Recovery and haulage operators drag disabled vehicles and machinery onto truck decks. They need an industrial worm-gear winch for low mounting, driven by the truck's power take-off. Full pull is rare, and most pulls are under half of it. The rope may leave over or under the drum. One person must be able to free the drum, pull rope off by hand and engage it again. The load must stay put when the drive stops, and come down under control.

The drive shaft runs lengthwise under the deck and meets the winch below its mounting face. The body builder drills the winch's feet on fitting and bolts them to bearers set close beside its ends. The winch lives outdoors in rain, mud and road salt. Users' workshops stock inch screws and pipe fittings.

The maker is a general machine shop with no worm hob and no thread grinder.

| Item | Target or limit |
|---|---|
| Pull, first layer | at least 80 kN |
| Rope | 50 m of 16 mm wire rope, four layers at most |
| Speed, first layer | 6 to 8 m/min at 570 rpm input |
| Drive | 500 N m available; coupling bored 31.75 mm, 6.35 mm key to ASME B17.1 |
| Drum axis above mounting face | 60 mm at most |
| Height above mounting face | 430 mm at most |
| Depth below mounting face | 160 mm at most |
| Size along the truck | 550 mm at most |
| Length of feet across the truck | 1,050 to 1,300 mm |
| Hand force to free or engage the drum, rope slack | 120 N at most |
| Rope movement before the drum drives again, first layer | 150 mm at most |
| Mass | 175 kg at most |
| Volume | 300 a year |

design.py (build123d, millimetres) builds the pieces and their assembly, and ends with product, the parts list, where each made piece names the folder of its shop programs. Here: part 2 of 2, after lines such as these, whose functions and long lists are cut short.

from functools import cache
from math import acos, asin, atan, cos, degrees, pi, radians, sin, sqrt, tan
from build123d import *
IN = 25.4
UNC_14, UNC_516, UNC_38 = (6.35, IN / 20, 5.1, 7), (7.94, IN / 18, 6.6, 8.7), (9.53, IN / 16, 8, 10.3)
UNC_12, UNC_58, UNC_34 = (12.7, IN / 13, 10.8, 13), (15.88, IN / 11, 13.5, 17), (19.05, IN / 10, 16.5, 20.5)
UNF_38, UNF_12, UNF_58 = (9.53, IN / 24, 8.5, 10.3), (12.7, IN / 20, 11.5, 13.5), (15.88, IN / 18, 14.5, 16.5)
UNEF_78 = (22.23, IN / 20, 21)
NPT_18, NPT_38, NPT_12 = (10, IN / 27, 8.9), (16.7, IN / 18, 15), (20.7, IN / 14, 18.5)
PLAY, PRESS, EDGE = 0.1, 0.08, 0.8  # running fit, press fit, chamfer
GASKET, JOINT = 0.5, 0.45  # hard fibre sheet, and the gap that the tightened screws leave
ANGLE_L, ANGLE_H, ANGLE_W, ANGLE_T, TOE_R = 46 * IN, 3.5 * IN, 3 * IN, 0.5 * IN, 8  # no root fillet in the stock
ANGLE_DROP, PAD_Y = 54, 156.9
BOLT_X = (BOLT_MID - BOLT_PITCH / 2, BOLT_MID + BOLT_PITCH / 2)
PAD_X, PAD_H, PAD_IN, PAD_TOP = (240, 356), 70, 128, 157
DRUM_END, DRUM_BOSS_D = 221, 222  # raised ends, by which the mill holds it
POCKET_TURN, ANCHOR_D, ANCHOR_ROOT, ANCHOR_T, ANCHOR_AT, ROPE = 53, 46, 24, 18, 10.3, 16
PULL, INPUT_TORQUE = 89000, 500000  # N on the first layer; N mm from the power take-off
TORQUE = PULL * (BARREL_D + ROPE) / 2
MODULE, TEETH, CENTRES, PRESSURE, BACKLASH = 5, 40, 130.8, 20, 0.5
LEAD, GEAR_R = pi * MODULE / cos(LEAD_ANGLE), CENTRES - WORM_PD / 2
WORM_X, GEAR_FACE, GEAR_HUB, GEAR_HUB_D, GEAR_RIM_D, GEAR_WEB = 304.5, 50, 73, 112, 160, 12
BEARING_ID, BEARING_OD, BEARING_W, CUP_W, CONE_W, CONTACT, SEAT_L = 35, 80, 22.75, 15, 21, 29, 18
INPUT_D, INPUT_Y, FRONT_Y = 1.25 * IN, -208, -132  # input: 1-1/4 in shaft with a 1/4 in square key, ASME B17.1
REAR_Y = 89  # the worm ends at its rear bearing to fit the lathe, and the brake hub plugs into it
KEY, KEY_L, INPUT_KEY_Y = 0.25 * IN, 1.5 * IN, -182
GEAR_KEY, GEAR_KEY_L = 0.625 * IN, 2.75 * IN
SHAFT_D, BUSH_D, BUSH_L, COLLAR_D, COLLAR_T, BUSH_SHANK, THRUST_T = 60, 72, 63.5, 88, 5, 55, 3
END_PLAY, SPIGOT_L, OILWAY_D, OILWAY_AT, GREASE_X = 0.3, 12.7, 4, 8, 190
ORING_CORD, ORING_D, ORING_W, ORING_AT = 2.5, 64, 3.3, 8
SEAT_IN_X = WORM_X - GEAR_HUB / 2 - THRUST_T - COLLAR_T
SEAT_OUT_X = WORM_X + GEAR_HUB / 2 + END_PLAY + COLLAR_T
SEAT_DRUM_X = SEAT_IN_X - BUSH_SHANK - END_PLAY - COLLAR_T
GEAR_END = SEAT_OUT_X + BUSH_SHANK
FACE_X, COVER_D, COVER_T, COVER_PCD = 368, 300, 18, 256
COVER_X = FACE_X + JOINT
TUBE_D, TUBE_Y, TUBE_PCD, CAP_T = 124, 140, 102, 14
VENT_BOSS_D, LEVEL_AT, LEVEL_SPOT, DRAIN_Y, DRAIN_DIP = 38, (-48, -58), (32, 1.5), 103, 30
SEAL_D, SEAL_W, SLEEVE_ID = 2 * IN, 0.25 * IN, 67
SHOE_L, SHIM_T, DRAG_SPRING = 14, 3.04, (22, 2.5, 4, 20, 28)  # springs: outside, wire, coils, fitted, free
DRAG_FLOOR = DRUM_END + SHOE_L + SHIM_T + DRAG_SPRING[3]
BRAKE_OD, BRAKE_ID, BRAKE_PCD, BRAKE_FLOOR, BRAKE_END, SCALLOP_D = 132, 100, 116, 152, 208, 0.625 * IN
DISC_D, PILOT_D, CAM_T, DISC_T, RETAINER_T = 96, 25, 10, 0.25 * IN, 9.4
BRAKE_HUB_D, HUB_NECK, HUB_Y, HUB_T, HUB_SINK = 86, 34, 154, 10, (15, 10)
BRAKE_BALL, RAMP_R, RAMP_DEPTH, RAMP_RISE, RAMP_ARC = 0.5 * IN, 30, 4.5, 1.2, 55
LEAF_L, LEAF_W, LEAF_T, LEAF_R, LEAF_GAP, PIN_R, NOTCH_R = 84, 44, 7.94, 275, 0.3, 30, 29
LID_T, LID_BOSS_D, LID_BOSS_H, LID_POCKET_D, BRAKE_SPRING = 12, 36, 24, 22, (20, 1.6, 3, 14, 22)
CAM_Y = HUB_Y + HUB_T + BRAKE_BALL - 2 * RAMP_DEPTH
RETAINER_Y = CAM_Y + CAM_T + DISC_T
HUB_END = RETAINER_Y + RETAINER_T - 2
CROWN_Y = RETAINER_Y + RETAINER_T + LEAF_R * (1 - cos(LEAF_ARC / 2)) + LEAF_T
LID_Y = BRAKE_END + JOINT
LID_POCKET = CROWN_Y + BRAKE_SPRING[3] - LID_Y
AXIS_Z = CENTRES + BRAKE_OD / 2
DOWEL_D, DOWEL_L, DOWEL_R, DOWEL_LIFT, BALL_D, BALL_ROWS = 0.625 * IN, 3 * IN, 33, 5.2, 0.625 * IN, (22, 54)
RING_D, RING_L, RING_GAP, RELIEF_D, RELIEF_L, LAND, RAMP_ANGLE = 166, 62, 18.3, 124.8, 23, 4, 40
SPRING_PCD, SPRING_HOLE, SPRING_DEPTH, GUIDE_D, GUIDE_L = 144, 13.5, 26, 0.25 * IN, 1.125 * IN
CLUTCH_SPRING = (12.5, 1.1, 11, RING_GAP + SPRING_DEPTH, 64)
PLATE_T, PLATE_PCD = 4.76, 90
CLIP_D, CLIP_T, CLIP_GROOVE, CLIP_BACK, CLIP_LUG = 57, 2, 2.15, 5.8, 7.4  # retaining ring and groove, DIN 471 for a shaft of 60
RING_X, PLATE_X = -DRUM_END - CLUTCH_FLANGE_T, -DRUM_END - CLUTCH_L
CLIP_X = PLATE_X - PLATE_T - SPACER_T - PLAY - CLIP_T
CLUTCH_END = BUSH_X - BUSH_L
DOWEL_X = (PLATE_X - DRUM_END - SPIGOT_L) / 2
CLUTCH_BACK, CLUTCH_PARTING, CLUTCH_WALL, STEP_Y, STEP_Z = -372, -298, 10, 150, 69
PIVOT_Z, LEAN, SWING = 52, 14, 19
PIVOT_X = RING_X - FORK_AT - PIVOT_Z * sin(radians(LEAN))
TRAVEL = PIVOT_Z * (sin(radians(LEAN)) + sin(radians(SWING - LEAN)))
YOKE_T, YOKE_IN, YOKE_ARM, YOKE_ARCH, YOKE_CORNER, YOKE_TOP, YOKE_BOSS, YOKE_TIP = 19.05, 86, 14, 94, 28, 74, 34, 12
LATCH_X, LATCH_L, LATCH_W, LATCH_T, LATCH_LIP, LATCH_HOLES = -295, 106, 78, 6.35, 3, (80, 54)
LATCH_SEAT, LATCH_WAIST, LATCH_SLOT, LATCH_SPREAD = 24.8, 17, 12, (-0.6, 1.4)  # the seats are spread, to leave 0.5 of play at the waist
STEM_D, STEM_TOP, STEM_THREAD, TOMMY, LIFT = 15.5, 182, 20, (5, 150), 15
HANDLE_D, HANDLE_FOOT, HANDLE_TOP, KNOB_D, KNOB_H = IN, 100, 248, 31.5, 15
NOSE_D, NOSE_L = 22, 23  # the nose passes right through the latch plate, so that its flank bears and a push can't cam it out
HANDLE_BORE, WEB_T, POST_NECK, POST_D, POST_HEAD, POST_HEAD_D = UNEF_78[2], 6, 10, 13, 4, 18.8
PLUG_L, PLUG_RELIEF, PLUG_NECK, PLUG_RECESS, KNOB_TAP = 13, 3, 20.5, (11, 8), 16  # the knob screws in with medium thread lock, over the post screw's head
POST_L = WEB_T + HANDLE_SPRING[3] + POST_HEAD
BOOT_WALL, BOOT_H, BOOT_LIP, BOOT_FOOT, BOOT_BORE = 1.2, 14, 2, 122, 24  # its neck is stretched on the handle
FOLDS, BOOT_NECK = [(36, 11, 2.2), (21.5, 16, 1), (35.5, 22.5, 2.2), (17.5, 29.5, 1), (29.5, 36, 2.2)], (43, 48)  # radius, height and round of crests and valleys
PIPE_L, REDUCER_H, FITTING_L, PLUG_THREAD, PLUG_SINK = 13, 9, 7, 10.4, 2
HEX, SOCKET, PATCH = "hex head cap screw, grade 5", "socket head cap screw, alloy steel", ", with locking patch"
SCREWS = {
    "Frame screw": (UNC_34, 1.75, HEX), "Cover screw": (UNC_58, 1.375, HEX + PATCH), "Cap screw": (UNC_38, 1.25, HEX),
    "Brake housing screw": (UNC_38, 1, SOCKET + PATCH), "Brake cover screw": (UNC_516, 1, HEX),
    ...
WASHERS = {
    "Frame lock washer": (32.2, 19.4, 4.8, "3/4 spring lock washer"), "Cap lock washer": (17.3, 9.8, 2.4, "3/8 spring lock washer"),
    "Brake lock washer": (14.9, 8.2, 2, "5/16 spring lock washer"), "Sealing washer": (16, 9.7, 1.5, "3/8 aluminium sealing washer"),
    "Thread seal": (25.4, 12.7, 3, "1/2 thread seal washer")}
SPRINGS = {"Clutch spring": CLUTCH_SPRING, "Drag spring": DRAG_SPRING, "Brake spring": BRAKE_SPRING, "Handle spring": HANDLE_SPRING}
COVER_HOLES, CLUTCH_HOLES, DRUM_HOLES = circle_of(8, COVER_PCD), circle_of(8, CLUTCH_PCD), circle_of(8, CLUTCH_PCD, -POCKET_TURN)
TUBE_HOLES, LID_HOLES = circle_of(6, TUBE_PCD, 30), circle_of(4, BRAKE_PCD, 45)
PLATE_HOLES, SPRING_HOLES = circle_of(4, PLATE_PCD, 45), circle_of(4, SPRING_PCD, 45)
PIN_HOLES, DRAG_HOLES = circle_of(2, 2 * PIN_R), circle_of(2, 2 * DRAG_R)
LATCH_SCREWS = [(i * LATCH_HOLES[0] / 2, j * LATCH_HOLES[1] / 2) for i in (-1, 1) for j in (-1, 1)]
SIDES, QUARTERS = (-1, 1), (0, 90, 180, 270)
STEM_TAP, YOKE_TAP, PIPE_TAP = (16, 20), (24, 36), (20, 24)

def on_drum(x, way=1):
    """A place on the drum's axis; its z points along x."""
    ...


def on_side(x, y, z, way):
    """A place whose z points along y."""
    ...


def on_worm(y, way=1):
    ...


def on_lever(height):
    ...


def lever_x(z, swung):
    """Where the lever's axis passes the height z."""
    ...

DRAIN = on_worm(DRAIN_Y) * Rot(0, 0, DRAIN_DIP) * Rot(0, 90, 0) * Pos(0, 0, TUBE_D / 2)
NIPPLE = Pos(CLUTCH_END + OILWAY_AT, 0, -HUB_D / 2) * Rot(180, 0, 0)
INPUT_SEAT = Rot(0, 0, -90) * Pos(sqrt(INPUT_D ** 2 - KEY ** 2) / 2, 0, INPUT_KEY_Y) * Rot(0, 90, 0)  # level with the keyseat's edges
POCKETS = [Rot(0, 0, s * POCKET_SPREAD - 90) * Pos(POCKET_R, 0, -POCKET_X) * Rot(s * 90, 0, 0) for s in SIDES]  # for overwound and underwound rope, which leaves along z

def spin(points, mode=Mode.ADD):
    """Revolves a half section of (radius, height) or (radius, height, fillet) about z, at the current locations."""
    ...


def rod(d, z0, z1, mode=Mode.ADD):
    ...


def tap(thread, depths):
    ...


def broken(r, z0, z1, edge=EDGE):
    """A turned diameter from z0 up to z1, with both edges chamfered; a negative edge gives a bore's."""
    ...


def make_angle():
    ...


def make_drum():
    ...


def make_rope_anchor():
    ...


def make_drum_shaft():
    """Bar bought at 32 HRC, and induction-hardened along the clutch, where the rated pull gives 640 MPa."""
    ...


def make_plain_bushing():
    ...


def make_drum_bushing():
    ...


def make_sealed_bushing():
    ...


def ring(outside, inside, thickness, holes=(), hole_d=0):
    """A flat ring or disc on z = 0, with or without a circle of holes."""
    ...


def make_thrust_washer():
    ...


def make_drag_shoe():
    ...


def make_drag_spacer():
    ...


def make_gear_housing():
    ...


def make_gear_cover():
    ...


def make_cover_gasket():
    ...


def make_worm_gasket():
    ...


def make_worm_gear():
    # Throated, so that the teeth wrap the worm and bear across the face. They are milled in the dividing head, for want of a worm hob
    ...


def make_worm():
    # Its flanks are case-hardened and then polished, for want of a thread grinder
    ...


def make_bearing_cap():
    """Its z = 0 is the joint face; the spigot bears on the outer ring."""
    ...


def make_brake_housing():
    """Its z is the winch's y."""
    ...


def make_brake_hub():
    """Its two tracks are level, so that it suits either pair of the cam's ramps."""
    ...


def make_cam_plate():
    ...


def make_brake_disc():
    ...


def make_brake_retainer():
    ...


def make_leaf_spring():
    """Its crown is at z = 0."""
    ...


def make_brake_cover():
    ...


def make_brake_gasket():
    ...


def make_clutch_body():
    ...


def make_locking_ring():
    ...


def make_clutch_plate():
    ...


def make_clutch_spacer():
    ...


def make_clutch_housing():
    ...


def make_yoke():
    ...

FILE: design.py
def make_stem():
    tip, relief = YOKE_TOP - STEM_THREAD, (UNF_12[2] - 0.5) / 2
    with BuildPart() as stem:
        spin([(0, tip), *broken(UNF_12[0] / 2, tip, 0, 1)[:2], (UNF_12[0] / 2, YOKE_TOP - 4), (relief, YOKE_TOP - 4), (relief, YOKE_TOP),
              (STEM_D / 2 - PLAY / 2, YOKE_TOP), *broken(STEM_D / 2 - PLAY / 2, 0, STEM_TOP)[2:], (0, STEM_TOP)])
        with Locations((0, 0, STEM_TOP)):
            tap(UNC_14, STEM_TAP)
        with Locations(on_side(0, 0, TOMMY[1], 1)):  # for a bar, to screw it in tight
            Hole(TOMMY[0] / 2)
    return stem.part


def make_handle():
    r, hole = HANDLE_D / 2, POST_NECK / 2 + 0.25
    with BuildPart() as handle:
        spin([(STEM_D / 2, HANDLE_FOOT), *broken(NOSE_D / 2, HANDLE_FOOT, 0, 0.5)[:2], (NOSE_D / 2, HANDLE_FOOT + NOSE_L), (r, HANDLE_FOOT + NOSE_L + 2),
              (r, HANDLE_TOP), (HANDLE_BORE / 2, HANDLE_TOP), (HANDLE_BORE / 2, STEM_TOP + WEB_T), (hole, STEM_TOP + WEB_T), (hole, STEM_TOP), (STEM_D / 2, STEM_TOP)])
        rod(UNEF_78[0], HANDLE_TOP - KNOB_TAP, HANDLE_TOP, Mode.SUBTRACT)
    return handle.part


def make_spring_post():
    """Its shoulder stops the lifted handle."""
    head, hole = POST_HEAD_D / 2, UNC_14[3] / 2
    with BuildPart() as post:
        spin([(hole, 0), (POST_NECK / 2, 0), (POST_NECK / 2, WEB_T + LIFT), (POST_D / 2, WEB_T + LIFT), (POST_D / 2, POST_L - POST_HEAD),
              (head, POST_L - POST_HEAD), (head, POST_L), (hole, POST_L)])
    return post.part


def make_knob():
    plug, neck = UNEF_78[0] / 2, PLUG_NECK / 2
    with BuildPart() as knob:
        spin([(0, -PLUG_L), *broken(plug, -PLUG_L, 0, 1)[:2], (plug, -PLUG_RELIEF), (neck, -PLUG_RELIEF), (neck, 0),
              (KNOB_D / 2, 0), (KNOB_D / 2, KNOB_H, 3), (0, KNOB_H)])
        rod(PLUG_RECESS[0], -PLUG_L, PLUG_RECESS[1] - PLUG_L, Mode.SUBTRACT)
    return knob.part


def make_latch_plate():
    seats = [(lever_x(PAD_TOP + LATCH_T / 2, swung) - LATCH_X + spread, 0) for swung, spread in zip((0, SWING), LATCH_SPREAD)]
    with BuildPart() as plate:
        with BuildSketch():
            RectangleRounded(LATCH_L, LATCH_W, 2)
            with Locations(*seats):
                Circle(LATCH_SEAT / 2, mode=Mode.SUBTRACT)
            with Locations(((seats[0][0] + seats[1][0]) / 2, 0)):
                Rectangle(seats[1][0] - seats[0][0], LATCH_WAIST, mode=Mode.SUBTRACT)
            with Locations(*LATCH_SCREWS):
                SlotOverall(LATCH_SLOT, UNC_516[3], mode=Mode.SUBTRACT)
        extrude(amount=LATCH_T)
    return plate.part


def boot_form(wall=0):
    """The boot's outside, or with its wall the room inside. Its z = 0 is the underside of the latch plate."""
    neck = BOOT_BORE / 2 + BOOT_WALL
    side = [(FOLDS[0][0], -20), *FOLDS, (neck, BOOT_NECK[0], 1), (neck, BOOT_NECK[1] + 2 * wall)]
    with BuildSketch(Plane.XZ) as section:
        Polygon(*[p[:2] for p in side], (-wall, side[-1][1]), (-wall, -20), align=None)
        for r, z, size in side[1:-1]:
            fillet(section.vertices().sort_by_distance((r, z, 0))[0], size)
        if wall:
            offset(amount=-wall)
    bellows = revolve(section.sketch, Axis.Z, mode=Mode.PRIVATE)
    with BuildPart() as form:
        with Locations(Pos(-LATCH_X, 0, -PAD_TOP) * on_lever(BOOT_FOOT)):
            add(bellows)
        split(bisect_by=Plane.XY.offset(LATCH_T))
        for z, top, grow in ((0, BOOT_H - wall, BOOT_WALL - wall), (-BOOT_WALL, 0, -BOOT_LIP if wall else BOOT_WALL)):
            with BuildSketch(Plane.XY.offset(z)):
                RectangleRounded(LATCH_L + 2 * grow, LATCH_W + 2 * grow, 2 + max(grow, 0))
            extrude(amount=top - z)
    return form.part


def make_boot():
    """Its folds open out, and stretch by a third at most, as it follows the handle."""
    with BuildPart() as boot:
        add(boot_form())
        add(boot_form(BOOT_WALL), mode=Mode.SUBTRACT)
    return boot.part


def make_spring(outside, wire, coils, fitted, free):
    return ring(outside, outside - 2 * wire, fitted)


# ---- Bought parts: ASME B18 inch fasteners and NPT fittings

def hexagon(across, z0, z1):
    with BuildSketch(Plane.XY.offset(z0)) as outline:
        RegularPolygon(across / 2, 6, major_radius=False)
    prism = extrude(outline.sketch, z1 - z0, mode=Mode.PRIVATE)
    with BuildPart() as head:
        add(prism)
        spin([(0, z0), (0.6 * across, z0), (0.6 * across, z1 - 0.07 * across), (0.48 * across, z1), (0, z1)], Mode.INTERSECT)
    add(head.part)


def socket(across, z0, z1):
    with BuildSketch(Plane.XY.offset(z0)) as outline:
        RegularPolygon(across / 2, 6, major_radius=False)
    extrude(outline.sketch, z1 - z0, mode=Mode.SUBTRACT)


def head_of(thread):
    """Across the flats and height of a hex head."""
    return {UNC_14: (11.1, 4), UNC_516: (12.7, 5.2)}.get(thread, (1.5 * thread[0], 0.625 * thread[0]))


def make_hex_screw(thread, length):
    with BuildPart() as screw:
        rod(thread[0], -length, 0)
        hexagon(head_of(thread)[0], 0, head_of(thread)[1])
    return screw.part


def make_socket_screw(thread, length):
    d = thread[0]
    with BuildPart() as screw:
        rod(d, -length, 0)
        spin([(0, 0), (0.75 * d, 0), *broken(0.75 * d, 0, d, 0.5)[2:], (0, d)])
        socket({UNC_38: 7.94}.get(thread, 0.75 * d), 0.45 * d, d)
    return screw.part


def make_nut(thread, height):
    with BuildPart() as nut:
        hexagon(head_of(thread)[0], 0, height)
        Hole(thread[0] / 2)
    return nut.part


def make_reducer():
    with BuildPart() as reducer:
        rod(NPT_12[0], -PIPE_L, 0)
        hexagon(22.2, 0, REDUCER_H)
        Hole(NPT_18[0] / 2)
    return reducer.part

def make_relief_fitting():
    with BuildPart() as vent:
        rod(NPT_18[0], -FITTING_L, 0)
        hexagon(15.9, 0, REDUCER_H)
    return vent.part


def make_grease_fitting():
    with BuildPart() as nipple:
        hexagon(11.1, 0, 4.5)
        spin([(0, -FITTING_L), (NPT_18[0] / 2, -FITTING_L), (NPT_18[0] / 2, 0), (2.4, 0), (2.4, 7), (3.3, 8.5), (2.2, 11), (0, 11)])
    return nipple.part


def make_pipe_plug():
    with BuildPart() as plug:
        rod(NPT_38[0], -PLUG_THREAD, 0)
        socket(7.94, -5, 0)
    return plug.part

def make_bearing_rings():
    """The cone with its rollers, whose back is at z = 0, and the cup."""
    race = lambda z: BEARING_OD / 2 - 2.5 - (z - BEARING_W + CUP_W) * tan(radians(CONTACT))
    front = BEARING_W - CUP_W
    with BuildPart() as cone:
        spin([(BEARING_ID / 2, 0), (race(CONE_W), 0), (race(front) - PLAY / 2, front), (race(CONE_W) - PLAY / 2, CONE_W), (BEARING_ID / 2, CONE_W)])
    with BuildPart() as cup:
        spin([(race(front), front), (BEARING_OD / 2, front), (BEARING_OD / 2, BEARING_W), (race(BEARING_W), BEARING_W)])
    return cone.part, cup.part


def make_retaining_ring():
    r, shift = CLIP_D / 2, CLIP_BACK / 4
    with BuildPart() as clip:
        with BuildSketch():
            with Locations((0, -shift)):
                Circle(r + CLIP_BACK - shift)
            with Locations((0, r)):
                RectangleRounded(3 * CLIP_LUG, 2 * CLIP_LUG, 3)
                Rectangle(CLIP_LUG, 3 * CLIP_LUG, mode=Mode.SUBTRACT)
            Circle(r, mode=Mode.SUBTRACT)
            with Locations(*[(s * CLIP_LUG, r + CLIP_LUG / 2) for s in SIDES]):
                Circle(1.25, mode=Mode.SUBTRACT)
        extrude(amount=CLIP_T)
    return clip.part


def make_key(width, length):
    with BuildPart() as key:
        Box(width, width, length)
    return key.part


def make_input_key():
    with BuildPart() as key:
        with BuildSketch():
            SlotCenterToCenter(KEY_L, KEY + 0.03)
        extrude(amount=KEY / 2, both=True)
    return key.part


def make_ball(d):
    with BuildPart() as ball:
        Sphere(d / 2)
    return ball.part


def make_o_ring():
    with BuildPart() as seal:
        Torus((ORING_D - ORING_CORD) / 2, ORING_CORD / 2)
    return seal.part


if __name__ == "__main__":
    screw = {n: (make_socket_screw if SOCKET in kind else make_hex_screw)(t, length * IN) for n, (t, length, kind) in SCREWS.items()}
    washer = {n: ring(*w[:3]) for n, w in WASHERS.items()}
    under = {n: Pos(0, 0, w[2]) for n, w in WASHERS.items()}
    spring = {n: make_spring(*s) for n, s in SPRINGS.items()}
    angle, plain, sealed, o_ring = make_angle(), make_plain_bushing(), make_sealed_bushing(), make_o_ring()
    gasket, shoe, shim = make_worm_gasket(), make_drag_shoe(), make_drag_spacer()
    inner, outer = make_bearing_rings()
    gear_key, dowel, guide = make_key(GEAR_KEY, GEAR_KEY_L), ring(DOWEL_D, 0, DOWEL_L), ring(GUIDE_D, GUIDE_D - 2.4, GUIDE_L)
    clutch_ball, brake_ball, yoke_nut = make_ball(BALL_D), make_ball(BRAKE_BALL), make_nut(UNC_38, 8.3)
    reducer, nipple, plug = make_reducer(), make_grease_fitting(), make_pipe_plug()

    squeeze = Pos(0, 0, (JOINT - GASKET) / 2)
    seats = [on_drum(SEAT_IN_X), on_drum(SEAT_OUT_X, -1)]
    bearings = [on_worm(FRONT_Y + BEARING_W, -1), on_worm(REAR_Y - BEARING_W)]
    frame_bolts = [on_side(e * x, s * (PAD_Y + ANGLE_T), 0, s) for s in SIDES for e in SIDES for x in BOLT_X]
    cap, lid, plate = on_worm(-TUBE_Y - JOINT, -1), on_worm(LID_Y), on_drum(PLATE_X, -1)
    cap_bolts = [cap * Pos(*h, CAP_T) for h in TUBE_HOLES]
    lid_bolts, brake_pins = ([lid * Pos(*h, LID_T) for h in holes] for holes in (LID_HOLES, PIN_HOLES))
    drags = [on_drum(DRUM_END) * Pos(*h) for h in DRAG_HOLES]
    quarters = [on_drum(0) * Rot(0, 0, a) for a in QUARTERS]
    pockets = [plate * Pos(*h, -CLUTCH_SPRING[3]) for h in SPRING_HOLES]
    tips = [on_lever(-PIVOT_Z) * on_side(0, s * YOKE_IN, 0, -s) for s in SIDES]
    pipes = [Pos(WORM_X, 0, PAD_TOP), on_drum(GEAR_END), on_drum(CLUTCH_END, -1)]
    drum = on_drum(0) * Rot(0, 0, POCKET_TURN)
    latch, anchor = Pos(LATCH_X, 0, PAD_TOP), drum * POCKETS[0] * Pos(0, 0, ANCHOR_AT)

    assembly = Compound(children=[
        *[Rot(0, 0, a) * Pos(0, PAD_Y, -ANGLE_DROP) * angle for a in (180, 0)],  # Angle
        *[p * washer["Frame lock washer"] for p in frame_bolts],  # Frame lock washer
        *[p * under["Frame lock washer"] * screw["Frame screw"] for p in frame_bolts],  # Frame screw
        Pos() * make_gear_housing(),  # Gear housing-1
        *[p * sealed for p in seats],  # Sealed bushing
        *[p * Pos(0, 0, ORING_AT - BUSH_SHANK) * o_ring for p in seats],  # O-ring
        on_drum(FACE_X) * squeeze * make_cover_gasket(),  # Cover gasket-1
        on_drum(COVER_X) * make_gear_cover(),  # Gear cover-1
        *[on_drum(COVER_X + COVER_T) * Pos(*h) * screw["Cover screw"] for h in COVER_HOLES],  # Cover screw
        on_drum(0) * make_drum_shaft(),  # Drum shaft-1
        *[p * Pos(SHAFT_D / 2, 0, WORM_X) * gear_key for p in quarters[::2]],  # Gear key
        on_drum(WORM_X) * make_worm_gear(),  # Worm gear-1
        on_drum(SEAT_IN_X + COLLAR_T) * make_thrust_washer(),  # Thrust washer-1
        on_worm(0) * make_worm(),  # Worm-1
        on_worm(0) * INPUT_SEAT * make_input_key(),  # Input key-1
        *[p * inner for p in bearings],  # Bearing inner ring
        *[p * outer for p in bearings],  # Bearing outer ring
        *[on_worm(s * TUBE_Y, s) * squeeze * gasket for s in SIDES],  # Worm gasket
        cap * make_bearing_cap(),  # Bearing cap-1
        cap * ring(SEAL_D, INPUT_D, SEAL_W),  # Oil seal-1
        *[p * washer["Cap lock washer"] for p in cap_bolts],  # Cap lock washer
        *[p * under["Cap lock washer"] * screw["Cap screw"] for p in cap_bolts],  # Cap screw
        on_worm(0) * make_brake_housing(),  # Brake housing-1
        *[on_worm(BRAKE_FLOOR) * Pos(*h) * screw["Brake housing screw"] for h in TUBE_HOLES],  # Brake housing screw
        on_worm(0) * make_brake_hub(),  # Brake hub-1
        on_worm(HUB_END - HUB_SINK[1]) * screw["Hub screw"],  # Hub screw-1
        *[on_worm((HUB_Y + HUB_T + CAM_Y) / 2) * Pos(s * RAMP_R, 0) * brake_ball for s in SIDES],  # Brake ball
        on_worm(CAM_Y, -1) * make_cam_plate(),  # Cam plate-1
        on_worm(CAM_Y + CAM_T) * make_brake_disc(),  # Brake disc-1
        on_worm(RETAINER_Y) * make_brake_retainer(),  # Brake retainer-1
        on_worm(CROWN_Y) * make_leaf_spring(),  # Leaf spring-1
        on_worm(CROWN_Y) * spring["Brake spring"],  # Brake spring-1
        on_worm(BRAKE_END) * squeeze * make_brake_gasket(),  # Brake gasket-1
        lid * make_brake_cover(),  # Brake cover-1
        *[p * washer["Brake lock washer"] for p in lid_bolts],  # Brake lock washer
        *[p * under["Brake lock washer"] * screw["Brake cover screw"] for p in lid_bolts],  # Brake cover screw
        *[p * washer["Sealing washer"] for p in brake_pins],  # Sealing washer
        *[p * under["Sealing washer"] * screw["Brake pin screw"] for p in brake_pins],  # Brake pin screw
        lid * Pos(0, 0, LID_BOSS_H) * washer["Thread seal"],  # Thread seal-1
        lid * Pos(0, 0, LID_BOSS_H) * under["Thread seal"] * make_nut(UNF_12, 7.9),  # Jam nut-1
        on_worm(CROWN_Y + LEAF_GAP + SCREWS["Adjusting screw"][1] * IN) * screw["Adjusting screw"],  # Adjusting screw-1
        *[p * shoe for p in drags],  # Drag shoe
        *[p * Pos(0, 0, SHOE_L) * shim for p in drags],  # Drag spacer
        *[p * Pos(0, 0, SHOE_L + SHIM_T) * spring["Drag spring"] for p in drags],  # Drag spring
        drum * make_drum(),  # Drum-1
        anchor * Rot(0, 90, 0) * make_rope_anchor(),  # Rope anchor-1
        on_drum(SEAT_DRUM_X) * make_drum_bushing(),  # Drum bushing-1
        *[on_drum(x) * Rot(0, 0, -90) * plain for x in (-DRUM_END - SPIGOT_L, CLUTCH_END)],  # Plain bushing
        on_drum(-DRUM_END, -1) * make_clutch_body(),  # Clutch body-1
        *[on_drum(RING_X, -1) * Pos(*h) * screw["Clutch screw"] for h in CLUTCH_HOLES],  # Clutch screw
        *[p * Pos(DOWEL_R, 0, DOWEL_X - DOWEL_L / 2) * dowel for p in quarters],  # Dowel
        *[p * Pos(DOWEL_R + (DOWEL_D + BALL_D) / 2, 0, RING_X - z) * clutch_ball for p in quarters for z in BALL_ROWS],  # Clutch ball
        on_drum(RING_X, -1) * make_locking_ring(),  # Locking ring-1
        *[p * spring["Clutch spring"] for p in pockets],  # Clutch spring
        plate * make_clutch_plate(),  # Clutch plate-1
        *[plate * Pos(*h, PLATE_T - GUIDE_L) * guide for h in SPRING_HOLES],  # Roll pin
        *[plate * Pos(*h, PLATE_T) * screw["Plate screw"] for h in PLATE_HOLES],  # Plate screw
        plate * Pos(0, 0, PLATE_T) * make_clutch_spacer(),  # Clutch spacer-1
        on_drum(CLIP_X) * make_retaining_ring(),  # Retaining ring-1
        Pos() * make_clutch_housing(),  # Clutch housing-1
        on_lever(0) * make_yoke(),  # Yoke-1
        *[p * screw["Yoke screw"] for p in tips],  # Yoke screw
        *[p * Pos(0, 0, -YOKE_ARM) * Rot(180, 0, 0) * yoke_nut for p in tips],  # Yoke nut
        *[on_side(PIVOT_X, s * STEP_Y, PIVOT_Z, s) * screw["Pivot screw"] for s in SIDES],  # Pivot screw
        on_lever(0) * make_stem(),  # Stem-1
        latch * make_latch_plate(),  # Latch plate-1
        *[latch * Pos(*h, LATCH_T) * screw["Latch screw"] for h in LATCH_SCREWS],  # Latch screw
        on_lever(0) * make_handle(),  # Handle-1
        on_lever(STEM_TOP + WEB_T) * spring["Handle spring"],  # Handle spring-1
        on_lever(STEM_TOP) * make_spring_post(),  # Spring post-1
        on_lever(STEM_TOP + POST_L) * screw["Post screw"],  # Post screw-1
        latch * make_boot(),  # Boot-1
        on_lever(HANDLE_TOP) * make_knob(),  # Knob-1
        *[p * reducer for p in pipes],  # Reducer
        pipes[0] * Pos(0, 0, REDUCER_H) * make_relief_fitting(),  # Relief fitting-1
        *[p * nipple for p in (*[q * Pos(0, 0, REDUCER_H) for q in pipes[1:]], NIPPLE * Pos(0, 0, 0.3))],  # Grease fitting
        *[p * plug for p in (on_drum(COVER_X + COVER_T - LEVEL_SPOT[1]) * Pos(*LEVEL_AT), DRAIN * Pos(0, 0, -PLUG_SINK))],  # Pipe plug
    ])
    assembly.move(Pos(0, 0, AXIS_Z))

    def at(place):
        return list(place.position + Vector(0, 0, AXIS_Z))

    def way(place):
        return list(place.z_axis.direction)

    def copies(name, count):
        return [f"{name}-{k + 1}" for k in range(count)]

    def made(name, material, finish, **more):
        return {name: {"folder": name.lower().replace(" ", "_"), "material": material, "finish": finish, **more}}

    def thread(size, start, end, male=True):
        return {"male": male, "d": size[0], "pitch": round(size[1], 3), "from": [0, 0, start], "to": [0, 0, end]}

    def bought(name, what, *threads, finish="zinc steel", material="steel"):
        return {name: {"bought": what, "finish": finish, "material": material, **({"threads": list(threads)} if threads else {})}}

    def put(names, direction, travel, **more):
        return {"put": [names] if isinstance(names, str) else names, "from": list(direction), "travel": travel, **more}

    def group(name, first, *steps):
        return {"group": name, "steps": [{"put": [first]}, *steps]}

    PAINT, BRONZE, IRON, CAST_AL, BAR_AL = "#d4d6d8 paint", "phosphor bronze", "ductile iron 100-70-03", "aluminium A356", "aluminium 6061-T6"
    ALLOY, CASE, MILD, FREE = "alloy steel 42CrMo4", "case-hardening steel 16MnCr5", "mild steel S235", "free-cutting steel 11SMnPb30"
    X, Y, Z, X_, Y_ = (1, 0, 0), (0, 1, 0), (0, 0, 1), (-1, 0, 0), (0, -1, 0)
    LEVER, SIZE = way(on_lever(0)), {UNC_14: "1/4-20", UNC_516: "5/16-18", UNC_38: "3/8-16", UNC_12: "1/2-13", UNC_58: "5/8-11", UNC_34: "3/4-10", UNF_38: "3/8-24", UNF_12: "1/2-20", UNF_58: "5/8-18"}
    outward = [list(p.x_axis.direction) for p in quarters]
    dowels, shoes = [f"dowel {k + 1}" for k in range(4)], ["shoe 1", "shoe 2"]
    released = {"handle": LIFT, "lever": SWING}  # the handle may then be let down into the second seat
    lifted, seated = ({d: v for d in dowels} for v in (DOWEL_LIFT, 0))
    pieces = [
        made("Angle", "structural steel S355", PAINT), made("Gear housing", IRON, PAINT), made("Gear cover", CAST_AL, PAINT),
        made("Clutch housing", CAST_AL, PAINT), made("Drum", IRON, PAINT), made("Rope anchor", MILD, "zinc steel"), *[made(n, ALLOY, "steel") for n in ("Drum shaft", "Clutch body")],
        *[made(n, BRONZE, "bronze") for n in ("Sealed bushing", "Drum bushing", "Plain bushing", "Thrust washer", "Clutch spacer", "Worm gear")],
        *[made(n, "card", "grey plastic") for n in ("Cover gasket", "Worm gasket", "Brake gasket")],
        made("Boot", "rubber EPDM", "#b4b7bb plastic"),
        *[made(n, BAR_AL, PAINT) for n in ("Bearing cap", "Brake housing")],
        made("Brake cover", BAR_AL, PAINT, threads=[thread(UNF_12, LID_BOSS_H, LID_POCKET, False)]),
        *[made(n, CASE, "steel") for n in ("Worm", "Brake hub", "Cam plate", "Locking ring")],
        *[made(n, "bakelite", "brown plastic") for n in ("Brake disc", "Drag shoe")],
        made("Brake retainer", ALLOY, "steel"), made("Leaf spring", ALLOY, "blackened steel"),
        *[made(n, "spring steel", "steel") for n in SPRINGS],
        *[made(n, MILD, "zinc steel") for n in ("Drag spacer", "Clutch plate", "Latch plate")],
        made("Yoke", MILD, "zinc steel", threads=[thread(UNF_12, YOKE_TOP, YOKE_TOP - YOKE_TAP[0], False)]),
        made("Stem", ALLOY, "zinc steel", threads=[thread(UNF_12, YOKE_TOP - 4, YOKE_TOP - STEM_THREAD)]),
        made("Handle", FREE, "zinc steel", threads=[thread(UNEF_78, HANDLE_TOP, HANDLE_TOP - KNOB_TAP, False)]), made("Spring post", FREE, "zinc steel"),
        made("Knob", FREE, "zinc steel", threads=[thread(UNEF_78, -PLUG_RELIEF, -PLUG_L)]),
        *[bought(n, f"{SIZE[t]} x {length} in fully threaded {kind}", thread(t, 0, -length * IN)) for n, (t, length, kind) in SCREWS.items()],
        *[bought(n, w[3]) for n, w in WASHERS.items()],
        bought("Jam nut", "hex jam nut 1/2-20", thread(UNF_12, 0, 7.9, False)), bought("Yoke nut", "all-metal hex lock nut 3/8-16", thread(UNC_38, 0, 8.3, False)),
        *[bought(n, "taper roller bearing 31307, 35 x 80 x 22.75", finish="steel") for n in ("Bearing inner ring", "Bearing outer ring")],
        bought("Oil seal", "radial shaft seal 1.25 x 2 x 0.25 in", finish="black rubber", material="rubber NBR"),
        {"O-ring": {"bought": f"ORING {ORING_D - 2 * ORING_CORD:g}x{ORING_CORD}", "material": "rubber NBR"}},

        {"Clutch ball": {"bought": f"BALL {BALL_D:g}"}, "Brake ball": {"bought": f"BALL {BRAKE_BALL:g}"}},
        bought("Dowel", "hardened dowel pin 5/8 x 3 in", finish="steel"), bought("Roll pin", "slotted spring pin 1/4 x 1-1/8 in", finish="steel"),
        bought("Gear key", "square key 5/8 x 2-3/4 in", finish="steel"), bought("Input key", "round-ended key 1/4 x 1-3/4 in, oversize", finish="steel"),
        {"Retaining ring": {"bought": "external circlip DIN 471 60 x 2", "finish": "blackened steel", "material": "spring steel", "flexible": True}},
        bought("Reducer", "hex reducer bushing 1/2 x 1/8 NPT", thread(NPT_12, 0, -PIPE_L), thread(NPT_18, REDUCER_H, -PIPE_L, False)),

        bought("Relief fitting", "pressure relief vent 1/8 NPT", thread(NPT_18, 0, -FITTING_L)),
        bought("Grease fitting", "grease nipple 1/8 NPT", thread(NPT_18, 0, -FITTING_L)),
        bought("Pipe plug", "socket pipe plug 3/8 NPT", thread(NPT_38, 0, -PLUG_THREAD))]

    product = {
        "name": "Worm-gear low-mount winch",
        "yearly": 300,
        "pieces": {name: piece for entry in pieces for name, piece in entry.items()},
        "bodies": {
            "frame": ["Gear housing-1"],
            "worm": ["Worm-1", "Input key-1", "Brake hub-1", "Hub screw-1", *copies("Bearing inner ring", 2)],
            "brake balls": copies("Brake ball", 2),  # each rolls by itself
            "cam": ["Cam plate-1"],
            "brake": ["Brake disc-1", "Brake retainer-1"],  # the disc lies free between cam and retainer
            "leaf": ["Leaf spring-1"],
            "adjuster": ["Adjusting screw-1"],
            **{s: [f"Drag shoe-{k + 1}", f"Drag spacer-{k + 1}"] for k, s in enumerate(shoes)},  # only the spring keeps the spacer on its shoe
            "shaft": ["Drum shaft-1", "Worm gear-1", *copies("Gear key", 2), "Retaining ring-1", "Reducer-2", "Reducer-3", *copies("Grease fitting", 2)],
            "drum": ["Drum-1", "Drum bushing-1", "Plain bushing-1", "Clutch body-1", "Clutch plate-1", "Clutch spacer-1",
                     *copies("Clutch screw", 8), *copies("Plate screw", 4), *copies("Roll pin", 4)],
            "anchor": ["Rope anchor-1"],
            "ring": ["Locking ring-1", *copies("Clutch spring", 4)],
            **{d: [f"Dowel-{k + 1}", f"Clutch ball-{2 * k + 1}", f"Clutch ball-{2 * k + 2}"] for k, d in enumerate(dowels)},  # the balls lie loose on their dowel
            "lever": ["Yoke-1", "Stem-1", "Spring post-1", "Post screw-1", "Handle spring-1", *copies("Yoke screw", 2), *copies("Yoke nut", 2)],
            "handle": ["Handle-1", "Knob-1"]},
        "joins": [*[[a, b, "press"] for a, b in (
            ("Sealed bushing-1", "Gear housing-1"), ("Sealed bushing-2", "Gear cover-1"), ("Drum bushing-1", "Drum-1"), ("Plain bushing-1", "Drum-1"),
            ("Plain bushing-2", "Clutch housing-1"), ("Worm gear-1", "Drum shaft-1"), ("Oil seal-1", "Bearing cap-1"),
            ("Bearing inner ring-1", "Worm-1"), ("Bearing inner ring-2", "Worm-1"), ("Input key-1", "Worm-1"),
            *[(pin, "Clutch plate-1") for pin in copies("Roll pin", 4)])],  # roll pins and oil seal are sold oversize, and drawn as fitted
            ["Boot-1", "Latch plate-1", "snap"], ["Retaining ring-1", "Drum shaft-1", "snap"]],
        "joints": [
            {"name": "input", "type": "hinge", "on": "frame", "moves": "worm", "at": at(on_worm(0)), "axis": Y},
            # The disc's drag rolls the balls along the hub's tracks and up the cam's ramps at once
            {"name": "hub track", "type": "hinge", "on": "worm", "moves": "brake balls", "at": at(on_worm(CAM_Y)), "axis": Y, "range": [0, RAMP_ARC], "holds_by": "load"},
            {"name": "cam ramp", "type": "screw", "on": "brake balls", "moves": "cam", "at": at(on_worm(CAM_Y)), "axis": Y, "pitch": RAMP_RISE * 360 / RAMP_ARC,
             "range": [0, RAMP_ARC], "holds_by": "load"},
            *[{"name": b, "type": "slide", "on": "frame", "moves": b, "at": at(on_worm(RETAINER_Y)), "axis": Y, "range": [0, end]}
              for b, end in (("brake", RAMP_RISE), ("leaf", LEAF_GAP))],  # the leaf flattens for the rest of the brake's stroke
            # The jam nut is slackened first. As the disc wears, the screw goes in up to 1.6 mm further
            {"name": "adjuster", "type": "screw", "on": "frame", "moves": "adjuster", "at": at(lid), "axis": Y_, "pitch": UNF_12[1],
             "range": [360 * mm / UNF_12[1] for mm in (-SCREWS["Adjusting screw"][1] * IN, LEAF_GAP)], "comes_out": True, "holds_by": ["Jam nut-1", "Adjusting screw-1"]},
            # The shoes follow the drum's end play, and come further out as they wear
            *[{"name": s, "type": "slide", "on": "frame", "moves": s, "at": at(p), "axis": X, "range": [0, END_PLAY]} for s, p in zip(shoes, drags)],
            {"name": "output", "type": "hinge", "on": "frame", "moves": "shaft", "at": at(on_drum(0)), "axis": X},
            # Engaged, the dowels key the drum to the shaft
            {"name": "free spool", "type": "hinge", "on": "shaft", "moves": "drum", "at": at(on_drum(0)), "axis": X,
             "after": {**released, **lifted}, "holds_by": ["Drag shoe-1", "Drum-1"]},
            {"name": "anchor", "type": "slide", "on": "drum", "moves": "anchor", "at": at(anchor), "axis": way(anchor * Rot(180, 0, 0)), "range": [0, 100], "loose": True},  # no rope is drawn: its loop holds the anchor in
            {"name": "lever", "type": "hinge", "on": "frame", "moves": "lever", "at": at(on_lever(0)), "axis": Y, "range": [0, SWING],
             "after": {"handle": LIFT}, "holds_by": ["Handle-1", "Latch plate-1"]},
            {"name": "handle", "type": "slide", "on": "lever", "moves": "handle", "at": at(on_lever(STEM_TOP)), "axis": LEVER, "range": [0, LIFT]},
            {"name": "ring", "type": "slide", "on": "drum", "moves": "ring", "at": at(on_drum(RING_X)), "axis": X_, "range": [0, RING_GAP]},
            # The shaft's grooves cam the dowels out, and the ring's ramps press them back
            *[{"name": d, "type": "slide", "on": "drum", "moves": d, "at": at(p * Pos(DOWEL_R, 0, DOWEL_X)), "axis": out, "range": [0, DOWEL_LIFT],
               "after": released, "holds_by": "load"} for d, p, out in zip(dowels, quarters, outward)]],
        "stops": [{"joint": "lever", "at": 0, "between": ["Stem-1", "Clutch housing-1"]}, {"joint": "lever", "at": SWING, "between": ["Stem-1", "Clutch housing-1"]},
                  {"joint": "leaf", "at": LEAF_GAP, "between": ["Leaf spring-1", "Adjusting screw-1"]},
                  {"joint": "handle", "at": 0, "between": ["Handle-1", "Stem-1"]}, {"joint": "handle", "at": LIFT, "between": ["Handle-1", "Spring post-1"]}],
        "couples": [{"follows": "output", "drive": "input", "ratio": -1 / TEETH, "between": ["Worm gear-1", "Worm-1"]},
                    {"follows": "ring", "drive": "lever", "ratio": TRAVEL / SWING, "between": ["Locking ring-1", "Yoke screw-1"]}],  # it follows the sine
        "followers": [{"joint": joint, "between": pair, "toward": -1} for joint, *pair in (
            ("brake", "Brake disc-1", "Cam plate-1"), ("leaf", "Leaf spring-1", "Brake retainer-1"), ("shoe 1", "Drag shoe-1", "Drum-1"), ("shoe 2", "Drag shoe-2", "Drum-1"))],
        "bends": [["Boot-1", "Handle-1"], ["Boot-1", "Stem-1"]],  # its neck goes with the handle, and its folds open and close
        "springs": [*[{"copy": c, "from": ["ring", at(p)], "to": ["drum", at(p * Pos(0, 0, CLUTCH_SPRING[3]))]} for c, p in zip(copies("Clutch spring", 4), pockets)],
                    *[{"copy": c, "from": [s, at(p * Pos(0, 0, SHOE_L + SHIM_T))], "to": ["frame", at(p * Pos(0, 0, DRAG_FLOOR - DRUM_END))]}
                      for c, s, p in zip(copies("Drag spring", 2), shoes, drags)],
                    {"copy": "Leaf spring-1", "from": ["brake", at(on_worm(RETAINER_Y + RETAINER_T) * Pos(LEAF_L / 2 - 1, LEAF_W / 4))], "to": ["adjuster", at(on_worm(CROWN_Y + LEAF_GAP))]},
                    {"copy": "Brake spring-1", "from": ["leaf", at(on_worm(CROWN_Y))], "to": ["frame", at(on_worm(LID_Y + LID_POCKET))]},
                    {"copy": "Handle spring-1", "from": ["handle", at(on_lever(STEM_TOP + WEB_T))], "to": ["lever", at(on_lever(STEM_TOP + POST_L - POST_HEAD))]}],
        "order": [
            {"put": ["Gear housing-1"]}, put("Sealed bushing-1", X, 200), put("O-ring-1", X_, 30),
            group("shaft", "Drum shaft-1", put("Gear key-1", Y, 30), put("Gear key-2", Y_, 30), put("Worm gear-1", X, 150), put("Thrust washer-1", X_, 700)),
            put("@shaft", X, 800), put("Cover gasket-1", X, 60),
            group("cover", "Gear cover-1", put("Sealed bushing-2", X_, 70), put("O-ring-2", X, 30)), put("@cover", X, 80), put(copies("Cover screw", 8), X, 50),
            put("Worm-1", Y_, 250, lead=LEAD, at=at(on_worm(0))),
            put(["Bearing inner ring-2", "Bearing outer ring-2"], Y, 100), put("Worm gasket-2", Y, 40), put("Brake housing-1", Y, 80), put(copies("Brake housing screw", 6), Y, 90),
            put(["Bearing inner ring-1", "Bearing outer ring-1"], Y_, 110), put("Worm gasket-1", Y_, 80),
            group("cap", "Bearing cap-1", put("Oil seal-1", Y, 30)), put("@cap", Y_, 90), put(copies("Cap lock washer", 6), Y_, 70), put(copies("Cap screw", 6), Y_, 90),
            put("Input key-1", Z, 20),
            put("Brake hub-1", Y, 160), put("Hub screw-1", Y, 180), put(copies("Brake ball", 2), Y, 60),
            *[put(c, Y, 60) for c in ("Cam plate-1", "Brake disc-1", "Brake retainer-1", "Leaf spring-1", "Brake spring-1", "Brake gasket-1", "Brake cover-1",
                                      copies("Brake lock washer", 4), copies("Brake cover screw", 4), copies("Sealing washer", 2), copies("Brake pin screw", 2))],
            group("adjuster", "Adjusting screw-1", put("Jam nut-1", Y_, 50), put("Thread seal-1", Y_, 50)), put("@adjuster", Y, 60),
            *[put(copies(n, 2), X_, 70) for n in ("Drag spring", "Drag spacer", "Drag shoe")],
            group("drum", "Drum-1", put("Drum bushing-1", X, 90), put("Plain bushing-1", X_, 70)), put("@drum", X_, 630),
            *[put(f"Dowel-{k + 1}", out, 30) for k, out in enumerate(outward)], put("Clutch body-1", X_, 180), put(copies("Clutch screw", 8), X_, 180),
            *[put(copies("Clutch ball", 8)[2 * k:2 * k + 2], out, 40) for k, out in enumerate(outward)],
            put("Locking ring-1", X_, 170), put(copies("Clutch spring", 4), X_, 130),
            group("plate", "Clutch plate-1", put(copies("Roll pin", 4), X, 20)), put("@plate", X_, 110), put(copies("Plate screw", 4), X_, 100),
            put("Clutch spacer-1", X_, 80), put("Retaining ring-1", X_, 80),
            group("yoke", "Yoke-1", put("Yoke screw-1", Y, 40), put("Yoke nut-1", Y_, 30), put("Yoke screw-2", Y_, 40), put("Yoke nut-2", Y, 30)), put("@yoke", Z, 180),
            group("clutch housing", "Clutch housing-1", put("Plain bushing-2", X, 180)), put("@clutch housing", X_, 190),
            put("Pivot screw-1", Y_, 80), put("Pivot screw-2", Y, 80), put("Stem-1", LEVER, 60), put("Latch plate-1", LEVER, 100), put(copies("Latch screw", 4), Z, 40),
            *[put(c, LEVER, 160) for c in ("Handle-1", "Handle spring-1", "Spring post-1", "Post screw-1", "Boot-1", "Knob-1")],
            put("Reducer-1", Z, 30), put("Relief fitting-1", Z, 20), put("Reducer-2", X, 30), put("Grease fitting-1", X, 20),
            put("Reducer-3", X_, 30), put("Grease fitting-2", X_, 20), put("Grease fitting-3", way(NIPPLE), 20),
            put("Pipe plug-1", X, 30), put("Pipe plug-2", way(DRAIN), 30), put("Rope anchor-1", way(anchor * Rot(180, 0, 0)), 120),
            *[put(c, out, 70) for k, out in enumerate((Y_, Y)) for c in (f"Angle-{k + 1}", copies("Frame lock washer", 8)[4 * k:4 * k + 4], copies("Frame screw", 8)[4 * k:4 * k + 4])]],
        "show": [{"move": {"handle": LIFT}, "seconds": 0.4}, {"move": {"lever": SWING}, "seconds": 0.7}, {"move": lifted, "seconds": 0.2},
                 {"move": {"free spool": 360}, "seconds": 1.5}, {"move": seated, "seconds": 0.2}, {"move": {"lever": 0}, "seconds": 0.6},
                 {"move": {"handle": 0}, "seconds": 0.3}, {"move": {"input": 5400}, "seconds": 3, "steady": True}],
        "carries": [{"on": ["Drum-1"], "newtons": PULL, "way": Y_}],
        "spec": {"size": [ANGLE_L, None, None], "grams": 178000,
                 "loads": [{"joint": "output", "newton_metres": TORQUE / 1000}, {"joint": "lever", "newtons": 120}],
                 "work": [{"drive": "input", "by": "motor", "out": "output", "travel": 360 / TEETH, "newtons": TORQUE, "rated": INPUT_TORQUE}]},
        "stands": False,
        "mounted": copies("Angle", 2)}  # drilled on fitting, and bolted down close beside the housings
